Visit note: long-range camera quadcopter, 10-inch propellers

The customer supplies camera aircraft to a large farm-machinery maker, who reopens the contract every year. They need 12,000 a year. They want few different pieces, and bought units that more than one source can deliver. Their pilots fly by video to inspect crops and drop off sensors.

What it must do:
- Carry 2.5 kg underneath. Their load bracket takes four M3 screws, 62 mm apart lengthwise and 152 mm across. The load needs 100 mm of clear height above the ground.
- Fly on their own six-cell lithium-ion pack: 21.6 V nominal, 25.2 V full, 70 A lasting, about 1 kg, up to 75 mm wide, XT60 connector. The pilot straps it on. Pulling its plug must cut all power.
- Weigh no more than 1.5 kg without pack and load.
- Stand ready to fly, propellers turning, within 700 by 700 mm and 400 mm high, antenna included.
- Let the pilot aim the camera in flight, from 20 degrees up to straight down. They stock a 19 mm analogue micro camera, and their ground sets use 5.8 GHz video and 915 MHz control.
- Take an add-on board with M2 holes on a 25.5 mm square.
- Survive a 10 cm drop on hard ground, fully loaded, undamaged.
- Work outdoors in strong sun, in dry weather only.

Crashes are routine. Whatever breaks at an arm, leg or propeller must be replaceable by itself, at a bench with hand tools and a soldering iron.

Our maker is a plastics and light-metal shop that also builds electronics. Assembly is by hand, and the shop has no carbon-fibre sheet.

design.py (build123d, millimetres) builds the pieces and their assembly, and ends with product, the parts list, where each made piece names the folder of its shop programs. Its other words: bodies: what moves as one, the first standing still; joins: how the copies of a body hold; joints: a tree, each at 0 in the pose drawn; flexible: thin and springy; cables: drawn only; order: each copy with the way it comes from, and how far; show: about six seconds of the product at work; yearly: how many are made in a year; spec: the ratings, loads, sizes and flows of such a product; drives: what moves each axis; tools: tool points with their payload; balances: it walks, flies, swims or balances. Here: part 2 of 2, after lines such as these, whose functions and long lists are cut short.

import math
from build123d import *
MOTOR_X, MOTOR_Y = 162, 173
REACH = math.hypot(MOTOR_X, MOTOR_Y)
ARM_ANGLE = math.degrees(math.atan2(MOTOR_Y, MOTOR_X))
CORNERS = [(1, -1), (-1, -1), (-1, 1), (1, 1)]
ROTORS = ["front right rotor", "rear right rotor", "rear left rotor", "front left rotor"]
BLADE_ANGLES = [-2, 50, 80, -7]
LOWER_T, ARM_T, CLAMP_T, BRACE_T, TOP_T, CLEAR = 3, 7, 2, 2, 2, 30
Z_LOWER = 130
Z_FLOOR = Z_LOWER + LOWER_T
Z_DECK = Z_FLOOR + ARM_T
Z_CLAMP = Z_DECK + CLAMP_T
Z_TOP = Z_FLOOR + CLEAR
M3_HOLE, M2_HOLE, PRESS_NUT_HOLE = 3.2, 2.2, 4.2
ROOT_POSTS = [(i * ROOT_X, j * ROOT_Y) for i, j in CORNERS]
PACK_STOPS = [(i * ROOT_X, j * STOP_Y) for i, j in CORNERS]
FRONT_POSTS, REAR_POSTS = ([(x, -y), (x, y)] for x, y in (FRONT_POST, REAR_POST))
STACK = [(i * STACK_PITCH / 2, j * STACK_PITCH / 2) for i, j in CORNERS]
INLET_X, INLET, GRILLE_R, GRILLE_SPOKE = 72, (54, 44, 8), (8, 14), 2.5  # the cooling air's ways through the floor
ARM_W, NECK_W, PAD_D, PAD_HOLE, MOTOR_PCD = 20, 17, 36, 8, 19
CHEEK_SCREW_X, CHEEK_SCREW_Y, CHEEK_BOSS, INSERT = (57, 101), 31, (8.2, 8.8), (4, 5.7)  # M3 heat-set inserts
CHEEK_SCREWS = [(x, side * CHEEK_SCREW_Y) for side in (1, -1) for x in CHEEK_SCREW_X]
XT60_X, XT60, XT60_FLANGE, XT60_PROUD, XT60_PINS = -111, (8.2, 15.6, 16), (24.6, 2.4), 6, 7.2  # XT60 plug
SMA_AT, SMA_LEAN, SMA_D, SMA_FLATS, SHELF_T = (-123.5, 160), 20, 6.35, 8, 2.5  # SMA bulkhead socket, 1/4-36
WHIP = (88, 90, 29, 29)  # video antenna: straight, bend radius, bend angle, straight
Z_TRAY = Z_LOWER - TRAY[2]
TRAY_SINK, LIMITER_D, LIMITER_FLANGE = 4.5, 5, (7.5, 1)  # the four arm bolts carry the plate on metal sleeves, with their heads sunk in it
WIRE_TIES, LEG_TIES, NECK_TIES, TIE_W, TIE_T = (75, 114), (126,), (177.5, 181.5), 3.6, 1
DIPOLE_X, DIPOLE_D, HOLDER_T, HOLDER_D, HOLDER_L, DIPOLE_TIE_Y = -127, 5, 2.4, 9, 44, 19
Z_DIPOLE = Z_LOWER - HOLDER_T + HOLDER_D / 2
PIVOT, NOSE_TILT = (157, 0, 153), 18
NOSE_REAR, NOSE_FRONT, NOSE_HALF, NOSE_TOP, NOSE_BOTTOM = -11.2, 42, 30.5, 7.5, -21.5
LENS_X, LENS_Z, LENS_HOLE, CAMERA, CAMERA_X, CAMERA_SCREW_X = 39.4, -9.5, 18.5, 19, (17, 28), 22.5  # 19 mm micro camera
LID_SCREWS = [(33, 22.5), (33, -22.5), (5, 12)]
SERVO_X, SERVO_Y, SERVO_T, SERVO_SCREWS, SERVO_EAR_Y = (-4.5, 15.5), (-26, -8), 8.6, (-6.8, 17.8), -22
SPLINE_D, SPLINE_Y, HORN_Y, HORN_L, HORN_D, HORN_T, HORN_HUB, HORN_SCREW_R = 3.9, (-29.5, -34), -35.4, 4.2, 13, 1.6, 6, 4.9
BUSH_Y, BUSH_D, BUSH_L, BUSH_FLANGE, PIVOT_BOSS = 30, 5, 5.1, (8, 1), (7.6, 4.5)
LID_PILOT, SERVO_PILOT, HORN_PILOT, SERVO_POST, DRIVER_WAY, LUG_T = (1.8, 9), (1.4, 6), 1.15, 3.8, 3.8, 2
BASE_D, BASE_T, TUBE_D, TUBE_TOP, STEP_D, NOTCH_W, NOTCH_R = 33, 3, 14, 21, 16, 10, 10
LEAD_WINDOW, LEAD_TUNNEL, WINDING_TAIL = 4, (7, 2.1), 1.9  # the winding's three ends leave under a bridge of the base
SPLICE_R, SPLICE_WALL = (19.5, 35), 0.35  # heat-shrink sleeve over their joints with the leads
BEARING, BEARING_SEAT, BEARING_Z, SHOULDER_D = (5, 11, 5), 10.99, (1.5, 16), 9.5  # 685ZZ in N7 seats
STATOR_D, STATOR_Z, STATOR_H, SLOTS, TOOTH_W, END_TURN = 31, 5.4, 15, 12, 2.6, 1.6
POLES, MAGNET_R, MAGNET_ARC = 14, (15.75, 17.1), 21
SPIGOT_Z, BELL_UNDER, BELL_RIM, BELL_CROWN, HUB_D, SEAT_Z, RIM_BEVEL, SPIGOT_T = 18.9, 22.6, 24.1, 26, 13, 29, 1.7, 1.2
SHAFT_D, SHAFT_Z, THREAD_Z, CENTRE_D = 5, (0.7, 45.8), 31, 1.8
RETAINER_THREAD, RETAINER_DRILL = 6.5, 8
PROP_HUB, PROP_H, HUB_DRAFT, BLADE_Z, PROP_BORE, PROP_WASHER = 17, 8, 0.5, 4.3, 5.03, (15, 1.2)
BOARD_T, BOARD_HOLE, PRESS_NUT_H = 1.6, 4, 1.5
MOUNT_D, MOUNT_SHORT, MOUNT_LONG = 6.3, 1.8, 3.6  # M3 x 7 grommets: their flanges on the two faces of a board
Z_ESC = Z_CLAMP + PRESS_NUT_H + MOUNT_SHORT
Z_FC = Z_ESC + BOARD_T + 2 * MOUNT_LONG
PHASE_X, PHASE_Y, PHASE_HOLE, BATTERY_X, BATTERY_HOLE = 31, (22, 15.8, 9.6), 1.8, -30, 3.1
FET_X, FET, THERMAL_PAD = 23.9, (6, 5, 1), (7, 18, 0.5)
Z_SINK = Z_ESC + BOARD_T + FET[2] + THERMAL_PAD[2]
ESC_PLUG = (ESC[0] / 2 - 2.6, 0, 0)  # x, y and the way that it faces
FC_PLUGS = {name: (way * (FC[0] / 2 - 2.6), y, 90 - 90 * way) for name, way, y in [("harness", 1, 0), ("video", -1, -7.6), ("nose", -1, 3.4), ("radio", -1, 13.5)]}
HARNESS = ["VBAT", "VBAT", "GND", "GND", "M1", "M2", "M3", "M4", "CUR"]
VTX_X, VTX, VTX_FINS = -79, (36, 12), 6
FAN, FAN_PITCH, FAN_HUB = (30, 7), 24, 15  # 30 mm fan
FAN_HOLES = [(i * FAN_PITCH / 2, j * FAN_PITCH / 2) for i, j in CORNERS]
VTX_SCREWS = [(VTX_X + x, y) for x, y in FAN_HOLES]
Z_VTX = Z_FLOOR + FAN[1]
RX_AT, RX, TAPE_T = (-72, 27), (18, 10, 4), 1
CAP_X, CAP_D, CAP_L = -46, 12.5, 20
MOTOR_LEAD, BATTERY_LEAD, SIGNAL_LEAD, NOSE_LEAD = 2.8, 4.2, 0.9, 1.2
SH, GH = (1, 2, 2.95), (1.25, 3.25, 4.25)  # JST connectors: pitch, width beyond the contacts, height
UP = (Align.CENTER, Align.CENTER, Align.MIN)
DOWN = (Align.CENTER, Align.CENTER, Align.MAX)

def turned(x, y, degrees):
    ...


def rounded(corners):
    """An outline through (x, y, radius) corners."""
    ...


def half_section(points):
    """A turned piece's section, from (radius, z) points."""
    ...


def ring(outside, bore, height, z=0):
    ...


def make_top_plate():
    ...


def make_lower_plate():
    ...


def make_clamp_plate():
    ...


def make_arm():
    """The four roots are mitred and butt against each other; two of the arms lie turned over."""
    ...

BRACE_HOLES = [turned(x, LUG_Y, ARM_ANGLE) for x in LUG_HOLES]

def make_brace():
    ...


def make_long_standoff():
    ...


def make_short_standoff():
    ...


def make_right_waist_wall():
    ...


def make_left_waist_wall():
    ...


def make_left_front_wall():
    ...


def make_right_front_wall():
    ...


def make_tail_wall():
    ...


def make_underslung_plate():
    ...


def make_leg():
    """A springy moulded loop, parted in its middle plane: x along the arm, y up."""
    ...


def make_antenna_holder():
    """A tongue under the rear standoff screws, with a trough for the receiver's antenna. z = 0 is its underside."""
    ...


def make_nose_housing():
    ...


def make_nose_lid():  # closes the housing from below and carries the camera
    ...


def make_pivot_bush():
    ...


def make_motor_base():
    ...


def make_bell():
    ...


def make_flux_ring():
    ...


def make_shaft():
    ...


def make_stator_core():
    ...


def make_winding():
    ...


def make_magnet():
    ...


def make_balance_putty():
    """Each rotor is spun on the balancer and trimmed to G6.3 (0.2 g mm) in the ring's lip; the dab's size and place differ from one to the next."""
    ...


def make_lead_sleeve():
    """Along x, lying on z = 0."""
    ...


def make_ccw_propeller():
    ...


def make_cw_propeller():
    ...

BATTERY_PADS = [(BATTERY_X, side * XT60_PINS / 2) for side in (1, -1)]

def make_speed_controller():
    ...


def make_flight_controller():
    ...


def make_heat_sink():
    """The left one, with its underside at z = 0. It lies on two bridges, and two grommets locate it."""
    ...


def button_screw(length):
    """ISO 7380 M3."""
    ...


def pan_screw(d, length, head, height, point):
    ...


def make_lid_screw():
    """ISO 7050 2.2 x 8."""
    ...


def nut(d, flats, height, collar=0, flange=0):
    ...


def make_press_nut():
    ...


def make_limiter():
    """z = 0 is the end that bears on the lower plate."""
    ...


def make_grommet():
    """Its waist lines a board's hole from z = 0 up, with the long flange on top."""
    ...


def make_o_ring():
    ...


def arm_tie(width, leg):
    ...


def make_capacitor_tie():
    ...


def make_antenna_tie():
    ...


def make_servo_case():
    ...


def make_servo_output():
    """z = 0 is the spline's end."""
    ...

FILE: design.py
def make_servo_horn():
    """z = 0 is its outer face."""
    with BuildPart() as horn:
        Cylinder(HORN_D / 2, HORN_T, align=DOWN)
        Cylinder(HORN_HUB / 2, HORN_L, align=DOWN)
        Hole(1.1)
        with Locations((0, 0, HORN_Y - SPLINE_Y[1])):
            Cylinder(SPLINE_D / 2, HORN_L, align=DOWN, mode=Mode.SUBTRACT)
        with PolarLocations(HORN_SCREW_R, 6):
            Hole(0.75)
    return horn.part


def make_camera():
    front = LENS_X
    with BuildPart() as camera:
        with BuildSketch(Plane.YZ.offset(CAMERA_X[0])):
            RectangleRounded(CAMERA, CAMERA, 2)
        extrude(amount=CAMERA_X[1] - CAMERA_X[0])
        with BuildSketch():
            Polygon((CAMERA_X[1], 0), (front - 1, 0), (front - 1.2, 3), (front - 1.8, 5), (front, 5.6), (front, 7), (front - 5, 7), (front - 5, 6), (CAMERA_X[1], 6), align=None)
        revolve(axis=Axis.X)
        with Locations([Location((CAMERA_SCREW_X, side * CAMERA / 2, 0), (-90 * side, 0, 0)) for side in (1, -1)]):
            Hole(1, 3.5)
    return camera.part


def make_transmitter():
    """Its cross-cut fins look down, at the fan."""
    with BuildPart() as unit:
        with BuildSketch():
            RectangleRounded(VTX[0], VTX[0], 2.5)
        extrude(amount=VTX[1])
        with BuildSketch():
            with Locations([Rot(0, 0, 0), Rot(0, 0, 90)]):
                with GridLocations(0, 3, 1, 6):
                    Rectangle(VTX[0], 1.8)
        extrude(amount=VTX_FINS, mode=Mode.SUBTRACT)
        with Locations(FAN_HOLES):
            Cylinder(1.5, VTX_FINS + 1, align=UP, mode=Mode.SUBTRACT)
    return unit.part


def make_fan():
    """It blows down."""
    with BuildPart() as fan:
        with BuildSketch():
            RectangleRounded(FAN[0], FAN[0], 2.5)
            Circle(GRILLE_R[1], mode=Mode.SUBTRACT)
            with Locations(FAN_HOLES):
                Circle(M3_HOLE / 2, mode=Mode.SUBTRACT)
        extrude(amount=FAN[1])
        Cylinder(FAN_HUB / 2, FAN[1] - 0.6, align=UP)
        with PolarLocations((FAN_HUB / 2 + GRILLE_R[1]) / 2, 4, 45):
            Box(FAN_HUB / 2, 1.5, 1, align=UP)
        with Locations((0, 0, 4)):
            with PolarLocations(10, 7):
                Box(7, 6, 0.6, rotation=(40, 0, 0))
    return fan.part


def block(length, width, height, radius):
    with BuildPart() as part:
        with BuildSketch():
            RectangleRounded(length, width, radius)
        extrude(amount=height)
    return part.part


def make_capacitor():
    with BuildPart() as can:
        Cylinder(CAP_D / 2, CAP_L)
        fillet(can.edges().filter_by(GeomType.CIRCLE), 0.8)
    return can.part


def connector(ways, series):
    """A JST side-entry socket with its keyed plug in it; the leads leave toward +x."""
    pitch, spare, height = series
    with BuildPart() as part:
        Box(4.4, ways * pitch + spare, height, align=UP)
        with Locations((2.2, 0, height / 2)):
            Box(2, ways * pitch + 1, height - 0.8, align=(Align.MIN, Align.CENTER, Align.CENTER))
    return part.part


def make_battery_plug():
    """XT60 male; z = 0 is the top of its flange. The square end, toward +y, is plus and the bevelled end minus."""
    def shell(inset):
        x, y = XT60[0] / 2 - inset, XT60[1] / 2 - inset
        return rounded([(x, y, 0.5), (-x, y, 0.5), (-x, 2.5 - y, 0.5), (2.3 - x, -y, 0.5), (x - 2.3, -y, 0.5), (x, 2.5 - y, 0.5)])
    with BuildPart() as plug:
        with BuildSketch(Plane.XY.offset(XT60_PROUD)):
            add(shell(0))
        extrude(amount=-XT60[2])
        Box(XT60[0], *XT60_FLANGE, align=DOWN)
        with BuildSketch(Plane.XY.offset(XT60_PROUD)):
            add(shell(0.8))
        extrude(amount=-7.5, mode=Mode.SUBTRACT)
        with Locations([(0, y, XT60_PROUD - 1) for _, y in BATTERY_PADS]):
            Cylinder(1.75, XT60[2] + 4, align=DOWN)
    return plug.part


def make_sma_socket():
    with BuildPart() as socket:
        with BuildSketch(Plane.XY.offset(-SHELF_T)):
            RegularPolygon(SMA_FLATS / 2, 6, major_radius=False)
        extrude(amount=-2)
        revolve(half_section([(0, -12), (1.6, -12), (1.6, -SHELF_T - 1), (SMA_D / 2, -SHELF_T - 1), (SMA_D / 2, 9), (0, 9)]))
    return socket.part


WHIP_TIP = Pos(WHIP[1], 0, WHIP[0]) * Rot(0, WHIP[2], 0) * Pos(-WHIP[1], 0, WHIP[3])


def make_antenna_plug():
    with BuildPart() as plug:
        with BuildSketch(Plane.XY.offset(4.5)):
            RegularPolygon(SMA_FLATS / 2, 6, major_radius=False)
        extrude(amount=8)
        revolve(half_section([(0, 12.5), (3.4, 12.5), (3.4, 16), (0, 16)]))
        Cylinder(SMA_D / 2, 9, align=UP, mode=Mode.SUBTRACT)
    return plug.part


def make_antenna_stem():
    with BuildPart() as stem:
        with BuildLine(Plane.XZ):
            rise = Line((0, 30), (0, WHIP[0]))
            bend = JernArc((0, WHIP[0]), (0, 1), WHIP[1], -WHIP[2])
            PolarLine(bend @ 1, WHIP[3], direction=bend % 1)
        with BuildSketch(Plane.XY.offset(30)):
            Circle(2.1)
        sweep()
        revolve(half_section([(0, 16), (3.2, 16), (3, 27), (2.6, 28), (2.6, 32), (0, 32)]))
    return stem.part


def make_antenna_cap():
    with BuildPart() as cap:
        with Locations((0, 0, 3)):
            Cylinder(8.7, 13.5, align=UP)
        fillet(cap.edges().filter_by(GeomType.CIRCLE), 3)
        Cone(2.8, 3.6, 3, align=UP)
    return cap.part


def make_dipole():
    """915 MHz T antenna, along y; its two wires droop a little."""
    with BuildPart() as dipole:
        Cylinder(DIPOLE_D / 2, HOLDER_L, rotation=(90, 0, 0))
        with Locations([Location((0, side * (HOLDER_L / 2 - 1), 0), (-97 * side, 0, 0)) for side in (1, -1)]):
            Cylinder(0.8, 46, align=UP)
            with Locations((0, 0, 46)):
                Cylinder(1.4, 12, align=UP)
    return dipole.part


# ======== Places
FLIP = Rot(180, 0, 0)
ARMS = [Location((0, 0, Z_DECK), (0, 0, math.degrees(math.atan2(j * MOTOR_Y, i * MOTOR_X)))) for i, j in CORNERS]
MOTORS = [arm * Pos(REACH, 0, 0) for arm in ARMS]
SPINS = [Location((i * MOTOR_X, j * MOTOR_Y, Z_DECK), (0, 0, a)) for (i, j), a in zip(CORNERS, BLADE_ANGLES)]
NOSE = Location(PIVOT, (0, -NOSE_TILT, 0))
SMA = Location((SMA_AT[0], 0, SMA_AT[1]), (0, -SMA_LEAN, 0))
HORN = Location((PIVOT[0], HORN_Y, PIVOT[2]), (90, 0, 0))
LUG_BOLTS = [(i * x, j * y) for i, j in CORNERS for x, y in BRACE_HOLES]


def upright(places, z):
    return [Pos(x, y, z) for x, y in places]


def from_below(places, z):
    return [Pos(x, y, z) * FLIP for x, y in places]


def round_arms(stations):
    return [arm * Pos(x, 0, 0) * Rot(0, 0, 90 * j) * Rot(90, 0, 0) for arm, (_, j) in zip(ARMS, CORNERS) for x in stations]


def socket(place, z):
    return Location((place[0], place[1], z + BOARD_T), (0, 0, place[2]))


if __name__ == "__main__":
    arm, brace, leg, long_post, short_post = make_arm(), make_brace(), make_leg(), make_long_standoff(), make_short_standoff()
    base, bell, flux_ring, shaft, core, winding, magnet = make_motor_base(), make_bell(), make_flux_ring(), make_shaft(), make_stator_core(), make_winding(), make_magnet()
    ccw, cw, o_ring, press_nut = make_ccw_propeller(), make_cw_propeller(), make_o_ring(), make_press_nut()
    outer_ring, inner_ring = ring(BEARING[1], 7.1, BEARING[2]), ring(6.9, BEARING[0], BEARING[2])
    m3 = {length: button_screw(length) for length in (6, 8, 10, 14, 16, 22, 32)}
    m2, servo_screw, horn_screw = pan_screw(2, 5, 4, 1.6, 0.25), pan_screw(1.7, 6, 3, 1.1, 1), pan_screw(1.4, 4.5, 2.6, 0.9, 0.8)
    lock_nut, prop_nut, prop_washer, washer = nut(3, 5.5, 2.4, 1.6), nut(5, 8, 5, 2.1, 11.8), ring(PROP_WASHER[0], 5.3, PROP_WASHER[1]), ring(7, 3.2, 0.5)
    lid_screw, mount, limiter, insert = make_lid_screw(), make_grommet(), make_limiter(), ring(INSERT[0], 3, INSERT[1], -INSERT[1])
    sleeve, putty, sink, fet, pad = make_lead_sleeve(), make_balance_putty(), make_heat_sink(), block(*FET, 0.2), block(*THERMAL_PAD, 0.5)
    wire_tie, leg_tie, neck_tie, antenna_tie = arm_tie(ARM_W, False), arm_tie(ARM_W, True), arm_tie(NECK_W, True), make_antenna_tie()
    harness = connector(len(HARNESS), SH)
    assembly = Compound(children=[
        Pos(0, 0, Z_FLOOR) * make_lower_plate(),  # Lower plate-1
        *[(place if i == j else place * Pos(0, 0, -ARM_T) * FLIP) * arm for place, (i, j) in zip(ARMS, CORNERS)],  # Arm
        Pos(0, 0, Z_CLAMP) * make_clamp_plate(),  # Clamp plate-1
        Pos(0, 0, Z_TOP + TOP_T) * make_top_plate(),  # Top plate-1
        *[Location((0, 0, Z_DECK + BRACE_T), (0, 0, a)) * brace for a in (180, 0)],  # Brace
        *[place * long_post for place in upright(FRONT_POSTS + REAR_POSTS, Z_FLOOR) + upright(PACK_STOPS, Z_TOP + TOP_T)],  # Long standoff
        *[place * short_post for place in upright(ROOT_POSTS, Z_CLAMP)],  # Short standoff
        *[place * press_nut for place in upright(STACK, Z_CLAMP)],  # Press nut
        *[place * m3[22] for place in from_below(ROOT_POSTS, Z_TRAY + TRAY_SINK - LIMITER_FLANGE[1])],  # Arm bolt
        *[place * m3[32] for place in from_below(STACK, Z_LOWER)],  # Stack screw
        *[place * m3[8] for place in from_below(FRONT_POSTS, Z_LOWER)],  # Front post screw
        *[place * m3[10] for place in from_below(REAR_POSTS, Z_LOWER - HOLDER_T)],  # Rear post screw
        *[place * m3[8] for place in upright(ROOT_POSTS + FRONT_POSTS + REAR_POSTS, Z_TOP + TOP_T)],  # Top screw
        *[place * m3[8] for place in from_below(PACK_STOPS, Z_TOP)],  # Stop screw
        *[place * m3[14] for place in upright(LUG_BOLTS, Z_DECK + BRACE_T)],  # Brace screw
        *[place * lock_nut for place in from_below(LUG_BOLTS, Z_FLOOR)],  # Brace nut
        Pos(0, 0, Z_FLOOR) * make_tail_wall(),  # Tail wall-1
        Pos(0, 0, Z_FLOOR) * make_left_waist_wall(),  # Left waist wall-1
        Location((0, 0, Z_FLOOR), (0, 0, 180)) * make_right_waist_wall(),  # Right waist wall-1
        Pos(0, 0, Z_FLOOR) * make_left_front_wall(),  # Left front wall-1
        Pos(0, 0, Z_FLOOR) * make_right_front_wall(),  # Right front wall-1
        *[place * insert for place in from_below(CHEEK_SCREWS, Z_FLOOR)],  # Wall insert
        *[place * m3[8] for place in from_below(CHEEK_SCREWS, Z_LOWER)],  # Wall screw
        Pos(0, 0, Z_TRAY) * make_underslung_plate(),  # Underslung plate-1
        *[place * limiter for place in upright(ROOT_POSTS, Z_LOWER)],  # Plate sleeve
        *[place * Location((0, 0, -Z_DECK), (90, 0, 0)) * leg for place in ARMS],  # Leg
        *[place * wire_tie for place in round_arms(WIRE_TIES)],  # Lead tie
        *[place * leg_tie for place in round_arms(LEG_TIES)],  # Inner leg tie
        *[place * neck_tie for place in round_arms(NECK_TIES)],  # Outer leg tie
        *[place * base for place in MOTORS],  # Motor base
        *[place * core for place in MOTORS],  # Stator core
        *[place * winding for place in MOTORS],  # Winding
        *[place * Pos(-SPLICE_R[1], 0, 0) * sleeve for place in MOTORS],  # Lead sleeve
        *[place * Pos(0, 0, z) * outer_ring for place in MOTORS for z in BEARING_Z],  # Bearing outer ring
        *[place * Pos(0, 0, z) * inner_ring for place in SPINS for z in BEARING_Z],  # Bearing inner ring
        *[place * Rot(0, 0, 45 + 90 * k) * Pos(MOTOR_PCD / 2, 0, -ARM_T) * FLIP * m3[10] for place in MOTORS for k in range(4)],  # Motor screw
        *[place * shaft for place in SPINS],  # Shaft
        *[place * bell for place in SPINS],  # Bell
        *[place * flux_ring for place in SPINS],  # Flux ring
        *[place * Rot(0, 0, 360 * k / POLES) * magnet for place in SPINS for k in range(POLES)],  # Magnet
        *[place * putty for place in SPINS],  # Balance putty
        *[place * Pos(0, 0, (SHAFT_Z[0] + BEARING_Z[0]) / 2) * o_ring for place in SPINS],  # Preload ring
        *[place * Pos(0, 0, SHAFT_Z[0] - 0.5) * washer for place in SPINS],  # Retainer washer
        *[place * Pos(0, 0, SHAFT_Z[0] - 0.5) * FLIP * m3[6] for place in SPINS],  # Retainer screw
        *[place * Pos(0, 0, SEAT_Z) * ccw for place in SPINS[0::2]],  # CCW propeller
        *[place * Pos(0, 0, SEAT_Z) * cw for place in SPINS[1::2]],  # CW propeller
        *[place * Pos(0, 0, SEAT_Z + PROP_H) * prop_washer for place in SPINS],  # Propeller washer
        *[place * Pos(0, 0, SEAT_Z + PROP_H + PROP_WASHER[1]) * prop_nut for place in SPINS],  # Propeller nut
        NOSE * make_nose_housing(),  # Nose housing-1
        NOSE * make_nose_lid(),  # Nose lid-1
        *[NOSE * place * lid_screw for place in from_below(LID_SCREWS, NOSE_BOTTOM)],  # Lid screw
        NOSE * Pos(0, 0, LENS_Z) * make_camera(),  # Camera-1
        *[NOSE * Location((CAMERA_SCREW_X, side * (CAMERA / 2 + LUG_T), LENS_Z), (-90 * side, 0, 0)) * m2 for side in (1, -1)],  # Camera screw
        NOSE * make_servo_case(),  # Servo case-1
        *[NOSE * Location((x, SERVO_EAR_Y + 1, 0), (-90, 0, 0)) * servo_screw for x in SERVO_SCREWS],  # Servo screw
        HORN * Pos(0, 0, HORN_Y - SPLINE_Y[1]) * make_servo_output(),  # Servo output-1
        HORN * make_servo_horn(),  # Servo horn-1
        HORN * m2,  # Spline screw-1
        *[HORN * Pos(side * HORN_SCREW_R, 0, 0) * horn_screw for side in (1, -1)],  # Horn screw
        NOSE * Location((0, BUSH_Y, 0), (-90, 0, 0)) * ring(4, 3, 4, -4),  # Pivot insert-1
        NOSE * Location((0, BUSH_Y, 0), (-90, 0, 0)) * make_pivot_bush(),  # Pivot bush-1
        NOSE * Location((0, BUSH_Y + BUSH_L + BUSH_FLANGE[1], 0), (-90, 0, 0)) * m3[10],  # Pivot screw-1
        *[place * mount for place in upright(STACK, Z_ESC) + from_below(STACK, Z_FC + BOARD_T)],  # Rubber mount
        Pos(0, 0, Z_ESC) * make_speed_controller(),  # Speed controller-1
        *[Pos(i * FET_X, j * y, z) * fet for z in (Z_ESC + BOARD_T, Z_ESC - FET[2]) for i, j in CORNERS for y in PHASE_Y],  # Power transistor
        *[Pos(i * FET_X, j * PHASE_Y[1], Z_SINK - THERMAL_PAD[2]) * pad for i, j in CORNERS],  # Thermal pad
        *[Location((0, 0, Z_SINK), (0, 0, a)) * sink for a in (180, 0)],  # Heat sink
        Pos(0, 0, Z_FC) * make_flight_controller(),  # Flight controller-1
        *[place * lock_nut for place in upright(STACK, Z_FC + BOARD_T + MOUNT_SHORT)],  # Stack nut
        *[place * harness for place in (socket(ESC_PLUG, Z_ESC), socket(FC_PLUGS["harness"], Z_FC))],  # Harness connector
        socket(FC_PLUGS["nose"], Z_FC) * connector(6, GH),  # Nose connector-1
        socket(FC_PLUGS["video"], Z_FC) * connector(4, GH),  # Video connector-1
        socket(FC_PLUGS["radio"], Z_FC) * connector(4, SH),  # Radio connector-1
        Location((CAP_X, 0, Z_FLOOR + CAP_D / 2), (0, 90, 0)) * make_capacitor(),  # Capacitor-1
        Pos(CAP_X, 0, Z_FLOOR + CAP_D / 2) * Rot(0, 0, 90) * Rot(90, 0, 0) * make_capacitor_tie(),  # Capacitor tie-1
        Pos(VTX_X, 0, Z_FLOOR) * make_fan(),  # Fan-1
        Pos(VTX_X, 0, Z_VTX) * make_transmitter(),  # Video transmitter-1
        *[place * m3[16] for place in from_below(VTX_SCREWS, Z_LOWER)],  # Transmitter screw
        Pos(*RX_AT, Z_FLOOR) * block(*RX[:2], TAPE_T, 0.5),  # Foam tape-1
        Pos(*RX_AT, Z_FLOOR + TAPE_T) * block(*RX, 1),  # Receiver-1
        Pos(XT60_X, 0, Z_TOP) * make_battery_plug(),  # Battery plug-1
        SMA * make_sma_socket(),  # SMA socket-1
        SMA * Rot(0, 0, 30) * nut(SMA_D, SMA_FLATS, 2),  # SMA nut-1
        SMA * make_antenna_plug(),  # Antenna plug-1
        SMA * make_antenna_stem(),  # Antenna stem-1
        SMA * WHIP_TIP * make_antenna_cap(),  # Antenna cap-1
        Pos(0, 0, Z_LOWER - HOLDER_T) * make_antenna_holder(),  # Antenna holder-1
        Pos(DIPOLE_X, 0, Z_DIPOLE) * make_dipole(),  # Receiver antenna-1
        *[Location((DIPOLE_X, side * DIPOLE_TIE_Y, Z_DIPOLE), (90, 0, 0)) * antenna_tie for side in (1, -1)],  # Antenna tie
    ])


# ======== Cables
def cable(d, colour, points):
    """points: (body, place) or, on the frame, a place alone."""
    points = [p if isinstance(p[0], str) else ("frame", p) for p in points]
    at = [Vector(*p) for _, p in points]
    ways = [((at[k] - at[max(k - 1, 0)]) if k else Vector()) for k in range(len(at))]
    steps = [w.normalized() if w.length else w for w in ways] + [Vector()]
    return {"d": d, "finish": colour + " rubber",
            "through": [[body, [round(v, 2) for v in p], [round(v, 3) for v in (steps[k] + steps[k + 1]).normalized()]] for k, ((body, _), p) in enumerate(zip(points, at))]}


def on_nose(x, y, z):
    return "nose", tuple((NOSE * Pos(x, y, z)).position)


def on_arm(i, j, along):
    return [(i * x, j * y, Z_DECK + z) for x, y, z in ((*turned(x, y, ARM_ANGLE), z) for x, y, z in along)]


def winding_tail(i, j, k):
    """End k of the winding in corner i, j: down through the base's window and under its bridge, to the joint in the sleeve."""
    r, side, splice = WINDING_TAIL / 2, 1 - k, MOTOR_LEAD / 2 + SPLICE_WALL
    along = [(NOTCH_R + 0.4, 2, STATOR_Z - END_TURN + 0.3), (NOTCH_R + LEAD_WINDOW, 2.1, r + 0.15), (BASE_D / 2, 2.2, r + 0.05), (SPLICE_R[0] + 0.5, 2.6, splice - 0.3), (sum(SPLICE_R) / 2, MOTOR_LEAD + 0.1, splice)]
    return cable(WINDING_TAIL, "black", on_arm(i, j, [(REACH - x, side * y, z) for x, y, z in along]))


def motor_lead(i, j, k):
    """Lead k of that motor: from the joint along the arm, past the standoff, to its pad under the speed controller."""
    r, side = MOTOR_LEAD / 2, (1 - k) * (MOTOR_LEAD + 0.1)
    along = [(REACH - sum(SPLICE_R) / 2, side, r + SPLICE_WALL), (REACH - SPLICE_R[1], side, r + SPLICE_WALL), (REACH - 48, side, r), (150, side, r), (90, side, r), (73, side, r),
             (60, side - 5, r + 0.1), (48, side - 10.2, r + 1.2 - 0.4 * k)]
    return cable(MOTOR_LEAD, "black", on_arm(i, j, along) + [(i * PHASE_X, j * PHASE_Y[k], Z_ESC - r)])


def pins(place, z, ways, series=SH):
    """Where the leads leave a connector."""
    return [tuple((socket(place, z) * Pos(4.2, (k - (ways - 1) / 2) * series[0], series[2] / 2)).position) for k in range(ways)]


def harness_lead(low, high):
    r = (high[2] - low[2]) / 2
    return cable(SIGNAL_LEAD, "white", [low, (low[0] + 1.5, low[1], low[2]), (low[0] + 1.5 + r, low[1], low[2] + r), (low[0] + 1.5, low[1], high[2]), high])


def folded(start, y):
    """A nose lead runs back from its plug, round, and forward under the chevrons. Its loop in the front bay holds 30 mm of slack for the tilt."""
    x, y0, z = start
    return [start, (x - 5, y0, z), (x - 5 - abs(y - y0) / 2, (y0 + y) / 2, z + 1.8), (x - 5, y, Z_TOP - 1.7), (-18, y - 3.5 * (y > 0), Z_TOP - 1.5), (15, y - 3.5 * (y > 0), Z_TOP - 1.7)]


def camera_lead(k, colour, start):
    y = (k - 1) * GH[0]
    return cable(NOSE_LEAD, colour, [*folded(start, 12.5 + y), (50, y + 9, 159.5), (58, y + 14, 148), (68, y + 24, 138), (86, y + 25, 138), (96, y + 14, 147),
                                     (106, y + 3, 159), (122, y, 164), (135, y + 2, 165.5), (147, y + 1, 167),
                                     on_nose(0.5, y + 0.5, 11), on_nose(1, y + 0.5, 5), on_nose(4, y, -5), on_nose(11, y, LENS_Z), on_nose(CAMERA_X[0], y, LENS_Z)])


def servo_lead(k, colour, start):
    y = (k - 1) * GH[0]
    return cable(NOSE_LEAD, colour, [*folded(start, y - 5.7), (48, y - 6, 159), (57, y - 10, 148), (67, y - 20, 137.5), (86, y - 22, 137.5), (99, y - 10, 144),
                                     (110, y - 4, 148.5), (119, y - 3.5, 157.5), (135, y - 3.5, 165), (146, y - 3.5, 166),
                                     on_nose(0.5, y - 3.5, 11), on_nose(0.8 + y, -3.3, 5), on_nose(1.5 + y, -4.6, 1.2), on_nose(2 + y, SERVO_Y[1], 0)])


def radio_lead(colour, start, end):
    return cable(SIGNAL_LEAD, colour, [start, (start[0] - 5, start[1], start[2]), ((start[0] + end[0]) / 2 - 1, (start[1] + end[1]) / 2, (start[2] + end[2]) / 2 + 3), (end[0] + 4, end[1], end[2]), end])


def battery_lead(colour, pad):
    """From the plug's pin over the transmitter, and down to its pad."""
    (x, y), low, high = pad, Z_ESC + BOARD_T + BATTERY_LEAD / 2, Z_VTX + VTX[1] + BATTERY_LEAD / 2 + 3
    rear, front = VTX_X - VTX[0] / 2, VTX_X + VTX[0] / 2
    return cable(BATTERY_LEAD, colour, [(XT60_X + 1.75, y, 150), (rear, y, high - 2), (rear + 12, y, high), (front - 5, y, high), (x - 9, y, low + 0.6), (x, y, low)])


def fan_lead(colour, y):
    front = VTX_X + VTX[0] / 2
    return cable(SIGNAL_LEAD, colour, [(VTX_X + FAN[0] / 2, y, Z_FLOOR + 3), (front, y, Z_FLOOR + 3.5), (front + 6, y, Z_VTX + 3), (front + 3, y, Z_VTX_PLUGS - 1), (front, y, Z_VTX_PLUGS)])


# Rails: the six-cell pack (21.6 V, 25.2 V full, 70 A lasting; it is not fitted) feeds the XT60 plug, and pulling it stops everything.
#   The user straps it on the top plate, beside that plug; the straps run round the body ahead of and behind the underslung plate, which is left to the payload.
#   Battery rail: XT60 > two 12 AWG leads > speed controller, with the 1000 uF capacitor across its pads. Hovering at 4.1 kg takes 28 A.
#   All of it passes a 0.25 milliohm shunt there, whose amplifier gives the flight controller 5 mV an ampere. Pack and plug can't feed four motors at their
#   peak (340 A), so the flight controller takes the throttle back on that reading: to 60 A lasting and 120 A for five seconds, which one motor alone stays under.
#   It shows the pilot volts, amperes and the charge used. There is no fuse, as on all such craft.
#   Each motor: three 16 AWG leads from its own bridge (33 A lasting, 85 A for seconds), which senses back-EMF and brakes electrically: no encoder, no brake.
#   A bridge loses 3.3 W at 33 A; the whole board 12 W at 60 A from the pack, 50 K over the air with its two heat sinks.
#   Nine-way harness: battery rail (2 A) and ground on two leads each, four throttle signals and the current reading, between the two boards.
#   5 V, 2 A from the flight controller's converter: camera (0.2 A, video back) and tilt servo (0.7 A at stall, pulse) on one six-way plug, receiver (0.1 A, serial both ways).
#   Video transmitter: battery rail (0.65 A), ground, video and a control line, in a socket that takes no other plug on board; coax to the SMA socket.
#   Its 5 V output feeds the fan (0.15 A), which draws 0.8 l/s over the boards and through its fins: 12.6 W, 50 K over that air. Receiver: coax to the T antenna.
#   3.3 V, 0.5 A on the flight controller: microcontroller, gyroscope, barometer, text overlay and the memory card, which is read over USB.
#   There is no stop button on board: the arming switch on the pilot's radio and the link-loss failsafe stop the motors.
Z_VTX_PLUGS = Z_VTX + (VTX_FINS + VTX[1]) / 2
NOSE_PINS = pins(FC_PLUGS["nose"], Z_FC, 6, GH)
cables = [
    *[lead(i, j, k) for i, j in CORNERS for k in range(3) for lead in (winding_tail, motor_lead)],
    *[battery_lead(colour, pad) for colour, pad in zip(("red", "black"), BATTERY_PADS)],
    *[cable(0.8, colour, [(CAP_X + CAP_L / 2, y * 0.7, Z_FLOOR + CAP_D / 2), (x - 4, y * 0.7, Z_FLOOR + CAP_D / 2), (x - 1.2, y * 0.85, Z_DECK + 0.6), (x, y, Z_ESC - 1.8), (x, y, Z_ESC)])
      for colour, (x, y) in zip(("red", "black"), BATTERY_PADS)],
    *[harness_lead(low, high) for low, high in zip(pins(ESC_PLUG, Z_ESC, len(HARNESS)), pins(FC_PLUGS["harness"], Z_FC, len(HARNESS)))],
    *[camera_lead(2 - k, colour, start) for k, (colour, start) in enumerate(zip(("red", "black", "yellow"), NOSE_PINS[:3]))],
    *[servo_lead(2 - k, colour, start) for k, (colour, start) in enumerate(zip(("orange", "red", "brown"), NOSE_PINS[3:]))],
    *[radio_lead(colour, start, (VTX_X + VTX[0] / 2, start[1] - 5, Z_VTX_PLUGS)) for colour, start in zip(("red", "black", "yellow", "white"), pins(FC_PLUGS["video"], Z_FC, 4, GH))],
    *[radio_lead(colour, start, (RX_AT[0] + RX[0] / 2, start[1] + 11.5, Z_FLOOR + 3)) for colour, start in zip(("red", "black", "yellow", "white"), pins(FC_PLUGS["radio"], Z_FC, 4))],
    fan_lead("red", 10), fan_lead("black", 11),
    cable(1.8, "brown", [tuple((SMA * Pos(0, 0, -s)).position) for s in (12, 14)] + [(-115, 0, 142.6), (-109, 0, 142.8), (-102, 0, Z_VTX_PLUGS - 1.2), (VTX_X - VTX[0] / 2, 0, Z_VTX_PLUGS)]),
    cable(1.2, "grey", [(RX_AT[0] - RX[0] / 2, RX_AT[1], 136), (-89, 25.5, 135), (-99, 21, 134.2), (-105, 13, 134.2), (-108, 5.5, 134.2), (-115, 2, 134.2), (-121, 1, 133.8),
                        (DIPOLE_X + 2.2, 1, Z_DIPOLE + 1.4)]),
]


# ======== Product
def copies(name, count, first=1):
    return [f"{name}-{k}" for k in range(first, first + count)]


def share(name, each, k):
    """The copies of a piece that belong to corner k."""
    return copies(name, each, k * each + 1)


def made(name, material, finish, **more):
    return {name: {"folder": name.lower().replace(" ", "_"), "material": material, "finish": finish, **more}}


def thread(male, d, pitch, start, end):
    return {"male": male, "d": d, "pitch": pitch, "from": list(start), "to": list(end)}


def put(names, way=(0, 0, 1), travel=40):
    return {"put": [names] if isinstance(names, str) else names, "from": [round(v, 4) for v in way], "travel": travel}


def tied(names):
    return {"put": names, "in_place": "tied"}


CARBON = "carbon-fibre laminate, 60 GPa, cut to drawing"  # bought ready cut: the shop has no such sheet

COVER, LOADED = "ASA", "PA6-GF30"  # both black, for the sun
WEAVE, BLACK, ANODISED = "#33352f plastic", "#212327 plastic", "black anodised aluminium"
STATOR = "wound stator 3115, 12 slots, 900 rpm/V, 25 V 85 A peak"
SERVO = "micro servo 5 g, metal gears, 5 V 0.1 N m"
ANTENNA = "5.8 GHz circular video antenna, 170 mm, SMA"
TIE = {"bought": "cable tie 3.6 x 100, 180 N", "material": "PA6", "finish": "black plastic", "flexible": True}
PLUG = {"material": "PA6", "finish": "white plastic"}
PROPELLERS = ["CCW propeller-1", "CW propeller-1", "CCW propeller-2", "CW propeller-2"]
FC_SOCKETS = ["Harness connector-2", "Nose connector-1", "Video connector-1", "Radio connector-1"]
BELOW, LEFT, RIGHT = (0, 0, -1), (0, 1, 0), (0, -1, 0)
NOSE_DOWN, SMA_UP = (tuple((place * Pos(0, 0, way)).position - place.position) for place, way in ((NOSE, -1), (SMA, 1)))


def rotor_copies(k):
    return [*(f"{name}-{k + 1}" for name in ("Shaft", "Bell", "Flux ring", "Balance putty", "Preload ring", "Retainer washer", "Retainer screw", "Propeller washer", "Propeller nut")),
            *share("Magnet", POLES, k), *share("Bearing inner ring", 2, k), PROPELLERS[k]]


def motor_joins(k):
    n = k + 1
    return [[f"Stator core-{n}", f"Motor base-{n}", "glue"], [f"Shaft-{n}", f"Bell-{n}", "press"], [f"Bell-{n}", f"Flux ring-{n}", "glue"],
            [f"Balance putty-{n}", f"Flux ring-{n}", "glue"],
            [f"Retainer screw-{n}", f"Shaft-{n}", "glue"],  # medium thread locker, which lets go for service
            *[[outer, f"Motor base-{n}", "press"] for outer in share("Bearing outer ring", 2, k)],
            *[[inner, f"Shaft-{n}", "press"] for inner in share("Bearing inner ring", 2, k)],  # a push fit by hand, held endwise by abutment and retainer
            *[[magnet, f"Flux ring-{n}", "glue"] for magnet in share("Magnet", POLES, k)]]


def motor_steps(k):
    n = k + 1
    bearings = list(zip(share("Bearing outer ring", 2, k), share("Bearing inner ring", 2, k)))
    return [{"group": f"rotor {n}", "steps": [put(f"Flux ring-{n}"), put(f"Bell-{n}", travel=10), put(share("Magnet", POLES, k), BELOW, 25), put(f"Shaft-{n}", BELOW, 50),
                                              put(f"Balance putty-{n}", BELOW, 8)]},
            {"group": f"motor {n}", "steps": [put(f"Motor base-{n}"), put(list(bearings[1]), travel=10), put([f"Stator core-{n}", f"Winding-{n}"], travel=25),
                                              put(f"@rotor {n}", travel=30),  # onto a tube that backs the upper bearing's inner ring through the empty lower seat
                                              put(list(bearings[0]), BELOW, 10),  # by a punch that bears on both rings, with the shaft's tip on the anvil
                                              put(f"Preload ring-{n}", BELOW, 8), put(f"Retainer washer-{n}", BELOW, 8), put(f"Retainer screw-{n}", BELOW, 12)]},
            put(f"@motor {n}"), put(f"Lead sleeve-{n}", travel=10), put(share("Motor screw", 4, k), BELOW, 15)]


product = {
    "name": "10-inch FPV quadcopter",
    "yearly": 12000,
    "pieces": {
        "Lower plate": {"bought": f"lower plate, {LOWER_T} mm {CARBON}", "finish": WEAVE, "grams": 66},
        "Clamp plate": {"bought": f"clamp plate, {CLAMP_T} mm {CARBON}", "finish": WEAVE, "grams": 6.7},
        "Top plate": {"bought": f"top plate, {TOP_T} mm {CARBON}", "finish": WEAVE, "grams": 42.6},
        "Arm": {"bought": f"arm, {ARM_T} mm {CARBON}", "finish": "#2a2b28 plastic", "grams": 60},
        "Brace": {"bought": f"brace, {BRACE_T} mm {CARBON}", "finish": WEAVE, "grams": 10.2},
        **made("Long standoff", "aluminium 6061-T6", ANODISED), **made("Short standoff", "aluminium 6061-T6", ANODISED),
        **made("Tail wall", COVER, BLACK), **made("Left waist wall", COVER, BLACK), **made("Right waist wall", COVER, BLACK),
        **made("Left front wall", LOADED, BLACK), **made("Right front wall", LOADED, BLACK),
        **made("Underslung plate", LOADED, "#2c2f35 plastic"), **made("Antenna holder", LOADED, BLACK),
        **made("Leg", "PA6", BLACK),
        **made("Nose housing", COVER, BLACK), **made("Nose lid", COVER, BLACK), **made("Pivot bush", "brass C360", "brass"),
        **made("Motor base", "aluminium 7075-T6", ANODISED),
        **made("Bell", "aluminium 7075-T6", "aluminium"),
        **made("Flux ring", "mild steel S235", "blackened steel"),
        **made("Shaft", "stainless steel 420", "stainless steel",
               threads=[thread(True, 5, 0.8, (0, 0, THREAD_Z), (0, 0, SHAFT_Z[1])), thread(False, 3, 0.5, (0, 0, SHAFT_Z[0]), (0, 0, SHAFT_Z[0] + RETAINER_THREAD))]),
        **made("CCW propeller", "PA6-GF30", "#43464d plastic"), **made("CW propeller", "PA6-GF30", "#43464d plastic"),
        **made("Speed controller", "FR4", "black plastic"), **made("Flight controller", "FR4", "black plastic"), **made("Heat sink", "aluminium 6063-T6", ANODISED),
        "Press nut": {"bought": "CLINCH M3"},  # the knurled kind that is sold for laminates
        "Arm bolt": {"bought": "ISO7380 M3x22"},
        "Stack screw": {"bought": "ISO7380 M3x32"},
        "Front post screw": {"bought": "ISO7380 M3x8"},
        "Rear post screw": {"bought": "ISO7380 M3x10"},
        "Top screw": {"bought": "ISO7380 M3x8", "finish": "stainless steel"},
        "Stop screw": {"bought": "ISO7380 M3x8"},
        "Wall screw": {"bought": "ISO7380 M3x8"},
        "Wall insert": {"bought": "INSERT M3x5.7"},
        "Plate sleeve": {"bought": "flanged compression limiter M3 x 4.5, knurled", "material": "aluminium 6061-T6", "finish": "aluminium"},
        "Brace screw": {"bought": "ISO7380 M3x14", "finish": "blackened steel"},
        "Brace nut": {"bought": "ISO10511 M3", "finish": "blackened steel"},
        "Motor screw": {"bought": "ISO7380 M3x10", "finish": "blackened steel"},
        "Retainer screw": {"bought": "ISO7380 M3x6"},
        "Retainer washer": {"bought": "ISO7089 M3"},
        "Preload ring": {"bought": "ORING 5x1", "material": "rubber NBR"},  # 90 Shore A: it carries the rotor's thrust
        "Bearing outer ring": {"bought": "BEARING 685"},
        "Bearing inner ring": {"bought": "BEARING 685"},
        "Stator core": {"bought": STATOR, "material": "electrical steel M270-35A", "finish": "dark green paint", "grams": 39},
        "Winding": {"bought": STATOR, "material": "copper", "finish": "copper", "grams": 21},
        "Magnet": {"bought": "N52H arc magnet 15 x 6 x 1.35", "finish": "nickel", "grams": 0.92},
        "Balance putty": {"bought": "epoxy balancing putty", "finish": "blue plastic", "grams": 0.01},
        "Lead sleeve": {"bought": "heat-shrink sleeve 9 x 16, adhesive-lined", "material": "HDPE", "finish": "black plastic", "flexible": True},
        "Propeller washer": {"bought": "DIN 9021 washer 5.3 x 15", "material": "mild steel S235", "finish": "zinc steel"},
        "Propeller nut": {"bought": "DIN 6926 flanged lock nut M5", "material": "mild steel S235", "finish": "zinc steel", "threads": [thread(False, 5, 0.8, (0, 0, 0), (0, 0, 5))]},
        "Lead tie": TIE, "Inner leg tie": TIE, "Outer leg tie": TIE, "Capacitor tie": TIE, "Antenna tie": TIE,
        "Lid screw": {"bought": "ISO 7050 countersunk tapping screw 2.2 x 8", "material": "mild steel S235", "finish": "blackened steel", "threads": [thread(True, 2.2, -0.8, (0, 0, -1), (0, 0, -8))]},
        "Servo screw": {"bought": "pan-head tapping screw 1.7 x 6", "material": "mild steel S235", "finish": "zinc steel", "threads": [thread(True, 1.7, -0.6, (0, 0, 0), (0, 0, -6))]},
        "Camera screw": {"bought": "ISO7045 M2x5"},
        "Spline screw": {"bought": "ISO7045 M2x5", "finish": "blackened steel"},
        "Horn screw": {"bought": "pan-head tapping screw 1.4 x 4.5", "material": "mild steel S235", "finish": "zinc steel", "threads": [thread(True, 1.4, -0.5, (0, 0, 0), (0, 0, -4.5))]},
        "Pivot insert": {"bought": "INSERT M3x4"},
        "Pivot screw": {"bought": "ISO7380 M3x10", "finish": "blackened steel"},
        "Camera": {"bought": "FPV micro camera 19 mm, analogue, 5 V 1 W", "finish": "black plastic", "grams": 9,
                   "threads": [thread(False, 2, 0.4, (CAMERA_SCREW_X, side * CAMERA / 2, 0), (CAMERA_SCREW_X, side * (CAMERA / 2 - 3.5), 0)) for side in (1, -1)]},
        "Servo case": {"bought": SERVO, "finish": "black plastic", "grams": 5},
        "Servo output": {"bought": SERVO, "material": "brass C360", "finish": "brass", "grams": 0.6, "threads": [thread(False, 2, 0.4, (0, 0, 0), (0, 0, -4.5))]},
        "Servo horn": {"bought": "round servo horn 13 mm, splined", "material": "PA6", "finish": "#3a3d44 plastic"},
        "Rubber mount": {"bought": "silicone stack grommet M3 x 7 for a 4 mm hole", "material": "silicone", "finish": "blue rubber"},
        "Stack nut": {"bought": "ISO10511 M3"},  # run down to the screw's end, where it just bears on the grommet
        "Power transistor": {"bought": "MOSFET CSD18509Q5B, 40 V, 1.2 milliohm", "finish": "black plastic", "grams": 0.1},
        "Thermal pad": {"bought": "adhesive thermal pad 7 x 18 x 0.5", "finish": "grey rubber", "grams": 0.15},
        "Harness connector": {"bought": "JST SH 9-way socket with plug", **PLUG},
        "Nose connector": {"bought": "JST GH 6-way socket with plug", **PLUG},
        "Video connector": {"bought": "JST GH 4-way socket with plug", **PLUG},
        "Radio connector": {"bought": "JST SH 4-way socket with plug", **PLUG},
        "Capacitor": {"bought": "low-ESR electrolytic capacitor 1000 uF 35 V", "finish": "black plastic", "grams": 4.5},
        "Video transmitter": {"bought": "5.8 GHz video transmitter 2.5 W, 7 to 26 V, in a finned case for a 30 mm fan", "material": "aluminium 6061-T6", "finish": "black paint", "grams": 24,
                              "threads": [thread(False, 3, 0.5, (x, y, 0), (x, y, VTX_FINS + 1)) for x, y in FAN_HOLES]},
        "Fan": {"bought": "axial fan 30 x 30 x 7, 5 V 0.75 W", "material": "PBT-GF30", "finish": "black plastic", "grams": 5},
        "Transmitter screw": {"bought": "ISO7380 M3x16"},
        "Foam tape": {"bought": "double-sided foam tape 18 x 10 x 1", "material": "foam", "finish": "grey rubber"},
        "Receiver": {"bought": "915 MHz control receiver in its sleeve, 5 V 0.5 W", "finish": "black plastic", "grams": 1.5},
        "Receiver antenna": {"bought": "915 MHz T antenna", "finish": "dark grey plastic", "grams": 3.5},
        "Battery plug": {"bought": "XT60 male panel plug, 60 A lasting", "material": "PA6", "finish": "#f0b93a plastic", "grams": 4.5},
        "SMA socket": {"bought": "SMA bulkhead socket for coax", "material": "brass C360", "finish": "gold", "threads": [thread(True, SMA_D, 0.706, (0, 0, -SHELF_T), (0, 0, 9))]},
        "SMA nut": {"bought": "SMA panel nut 1/4-36", "material": "brass C360", "finish": "gold", "threads": [thread(False, SMA_D, 0.706, (0, 0, 0), (0, 0, 2))]},
        "Antenna plug": {"bought": ANTENNA, "material": "brass C360", "finish": "gold", "grams": 3, "threads": [thread(False, SMA_D, 0.706, (0, 0, 4.5), (0, 0, 9))]},
        "Antenna stem": {"bought": ANTENNA, "finish": "black plastic", "grams": 7},
        "Antenna cap": {"bought": ANTENNA, "finish": "#6e141c plastic", "grams": 3},
    },
    "bodies": {
        "frame": ["Lower plate-1"],
        **{name: rotor_copies(k) for k, name in enumerate(ROTORS)},
        "nose": ["Nose housing-1", "Nose lid-1", *copies("Lid screw", len(LID_SCREWS)), "Camera-1", *copies("Camera screw", 2), "Servo case-1", *copies("Servo screw", 2),
                 "Pivot insert-1", "Pivot bush-1", "Pivot screw-1"],
    },
    "joins": [  # screws in metal without a lock nut are set with medium thread locker, which is listed for the rotors only
        *[[name, "Clamp plate-1", "press"] for name in copies("Press nut", 4)],
        *[[name, "Underslung plate-1", "press"] for name in copies("Plate sleeve", 4)],
        *[join for k in range(4) for join in motor_joins(k)],
        *[[tie, f"Arm-{k + 1}", "tie"] for k in range(4) for tie in share("Lead tie", 2, k)],
        *[[tie, f"{held}-{k + 1}", "tie"] for k in range(4) for tie in share("Inner leg tie", 1, k) + share("Outer leg tie", 2, k) for held in ("Arm", "Leg")],
        *[[tie, held, "tie"] for tie in copies("Antenna tie", 2) for held in ("Antenna holder-1", "Receiver antenna-1")],
        ["Capacitor tie-1", "Capacitor-1", "tie"],  # it also runs through two slots of the lower plate
        ["Foam tape-1", "Lower plate-1", "glue"], ["Receiver-1", "Foam tape-1", "glue"],
        ["Harness connector-1", "Speed controller-1", "solder"],  # each connector is a soldered socket and the plug that pulls out of it
        *[[name, "Flight controller-1", "solder"] for name in FC_SOCKETS],
        *[[name, "Speed controller-1", "solder"] for name in copies("Power transistor", 24)],
        *[[f"Thermal pad-{k + 1}", name, "glue"] for k in range(4) for name in [*share("Power transistor", 3, k), f"Heat sink-{k // 2 + 1}"]],
        ["Pivot insert-1", "Nose housing-1", "press"],  # the inserts are knurled and melted in
        *[[name, wall, "press"] for k, wall in enumerate(("Left front wall-1", "Right front wall-1")) for name in share("Wall insert", 2, k)],
        ["Servo horn-1", "Servo output-1", "press"],  # pushed on the spline, whose teeth carry the torque
    ],
    "joints": [
        *[{"name": name, "type": "hinge", "on": "frame", "moves": name, "at": [i * MOTOR_X, j * MOTOR_Y, Z_DECK + STATOR_Z + STATOR_H / 2], "axis": [0, 0, 1]} for name, (i, j) in zip(ROTORS, CORNERS)],
        {"name": "camera tilt", "type": "hinge", "on": "frame", "moves": "nose", "at": list(PIVOT), "axis": [0, 1, 0], "range": [NOSE_TILT - 25, NOSE_TILT + 90]},  # 25 up to 90 down
    ],
    "drives": [
        *[{"joint": name, "by": [f"Stator core-{k + 1}", f"Flux ring-{k + 1}"], "rated": 0.35, "peak": 0.9, "speed": 14500 * 6, "brake": False} for k, name in enumerate(ROTORS)],
        {"joint": "camera tilt", "by": ["Servo output-1", "Servo case-1"], "rated": 0.04, "peak": 0.1, "speed": 600, "brake": False},
    ],
    "tools": [{"on": "Underslung plate-1", "at": [0, 0, Z_TRAY], "payload_kg": 2.5}],
    "balances": True,  # it flies
    "cables": cables,
    "order": [
        # The arm bolts stand on their heads, upright in the underslung plate, and pilot all that follows; the arms' mitred roots clock each other
        put("Underslung plate-1"), put(copies("Plate sleeve", 4), BELOW, 10), put(copies("Arm bolt", 4), BELOW, 25),
        put("Lower plate-1", travel=25), *[put(name, travel=20) for name in copies("Arm", 4)],
        {"group": "clamp", "steps": [put("Clamp plate-1"), put(copies("Press nut", 4), travel=10)]}, put("@clamp", travel=20),
        put(copies("Short standoff", 4), travel=15), put(copies("Stack screw", 4), BELOW),
        put(copies("Front post screw", 2), BELOW, 15), put(copies("Long standoff", 2), travel=15),
        put("Antenna holder-1", BELOW, 15), put(copies("Rear post screw", 2), BELOW, 15), put(copies("Long standoff", 2, 3), travel=15),
        put(copies("Brace", 2), travel=15), put(copies("Brace screw", 8), travel=20), put(copies("Brace nut", 8), BELOW, 10),
        *[step for k in range(4) for step in motor_steps(k)],
        put("Capacitor-1"), tied(["Capacitor tie-1"]), put("Fan-1"), put("Video transmitter-1"), put(copies("Transmitter screw", 4), BELOW, 20), put("Foam tape-1"), put("Receiver-1"),
        {"group": "speed controller", "steps": [put("Speed controller-1"), put(["Harness connector-1", *copies("Power transistor", 12)], travel=10),
                                                put(copies("Power transistor", 12, 13), BELOW, 10), put(copies("Rubber mount", 4), travel=10),
                                                put(copies("Thermal pad", 4), travel=10), put(copies("Heat sink", 2), travel=10)]}, put("@speed controller", travel=25),
        {"group": "flight controller", "steps": [put("Flight controller-1"), put(FC_SOCKETS, travel=10), put(copies("Rubber mount", 4, 5), BELOW, 10)]},
        put("@flight controller", travel=20), put(copies("Stack nut", 4), travel=12),
        put(["Left waist wall-1", "Right waist wall-1"]),
        {"group": "tail", "steps": [put("Tail wall-1"), put("SMA socket-1", [-v for v in SMA_UP], 18), put("SMA nut-1", SMA_UP, 12), put("Battery plug-1", travel=20)]}, put("@tail"),
        {"group": "camera", "steps": [put("Nose lid-1"), put("Camera-1", [-v for v in NOSE_DOWN], 25), put("Camera screw-1", LEFT, 10), put("Camera screw-2", RIGHT, 10)]},
        {"group": "nose", "steps": [
            put("Nose housing-1"), put("Pivot insert-1", LEFT, 10),
            {"put": ["Servo case-1", "Servo output-1"], "path": [[0, 16, 0], [30 * v for v in NOSE_DOWN]]}, put(copies("Servo screw", 2), LEFT, 65),
            put("@camera", NOSE_DOWN, 30), put(copies("Lid screw", len(LID_SCREWS)), NOSE_DOWN, 12),
            put("Right front wall-1", RIGHT, 15), put("Servo horn-1", RIGHT, 10), put(["Spline screw-1", *copies("Horn screw", 2)], RIGHT, 10),
            put("Left front wall-1", LEFT, 15), put("Pivot bush-1", LEFT, 12), put("Pivot screw-1", LEFT, 15), put(copies("Wall insert", 4), BELOW, 10)]},
        put("@nose"), put(copies("Wall screw", 4), BELOW, 15),         {"group": "top", "steps": [put("Top plate-1"), put(copies("Long standoff", 4, 5), travel=15), put(copies("Stop screw", 4), BELOW, 15)]}, put("@top", travel=15), put(copies("Top screw", 8), travel=15),
        put(copies("Leg", 4), BELOW, 10), tied(copies("Inner leg tie", 4) + copies("Outer leg tie", 8)), tied(copies("Lead tie", 8)),
        put("Receiver antenna-1", travel=10), tied(copies("Antenna tie", 2)), put(["Antenna plug-1", "Antenna stem-1", "Antenna cap-1"], SMA_UP, 12),
        put(PROPELLERS, travel=25), put(copies("Propeller washer", 4), travel=15), put(copies("Propeller nut", 4), travel=15),
    ],
    "show": [
        {"move": {"camera tilt": NOSE_TILT}, "seconds": 0.8},
        {"move": {**{name: -720 * i * j for name, (i, j) in zip(ROTORS, CORNERS)}, "camera tilt": NOSE_TILT + 90}, "seconds": 2.2},
        {"move": {**{name: -2880 * i * j for name, (i, j) in zip(ROTORS, CORNERS)}, "camera tilt": 0}, "seconds": 3, "steady": True},
    ],
    "spec": {
        "grams": 1440,
        "volts": 25.2,
        "mates": [["Speed controller-1", "holes 30.5"], ["Flight controller-1", "holes 30.5"], ["Motor base-1", "PCD 19"]],
    },
}
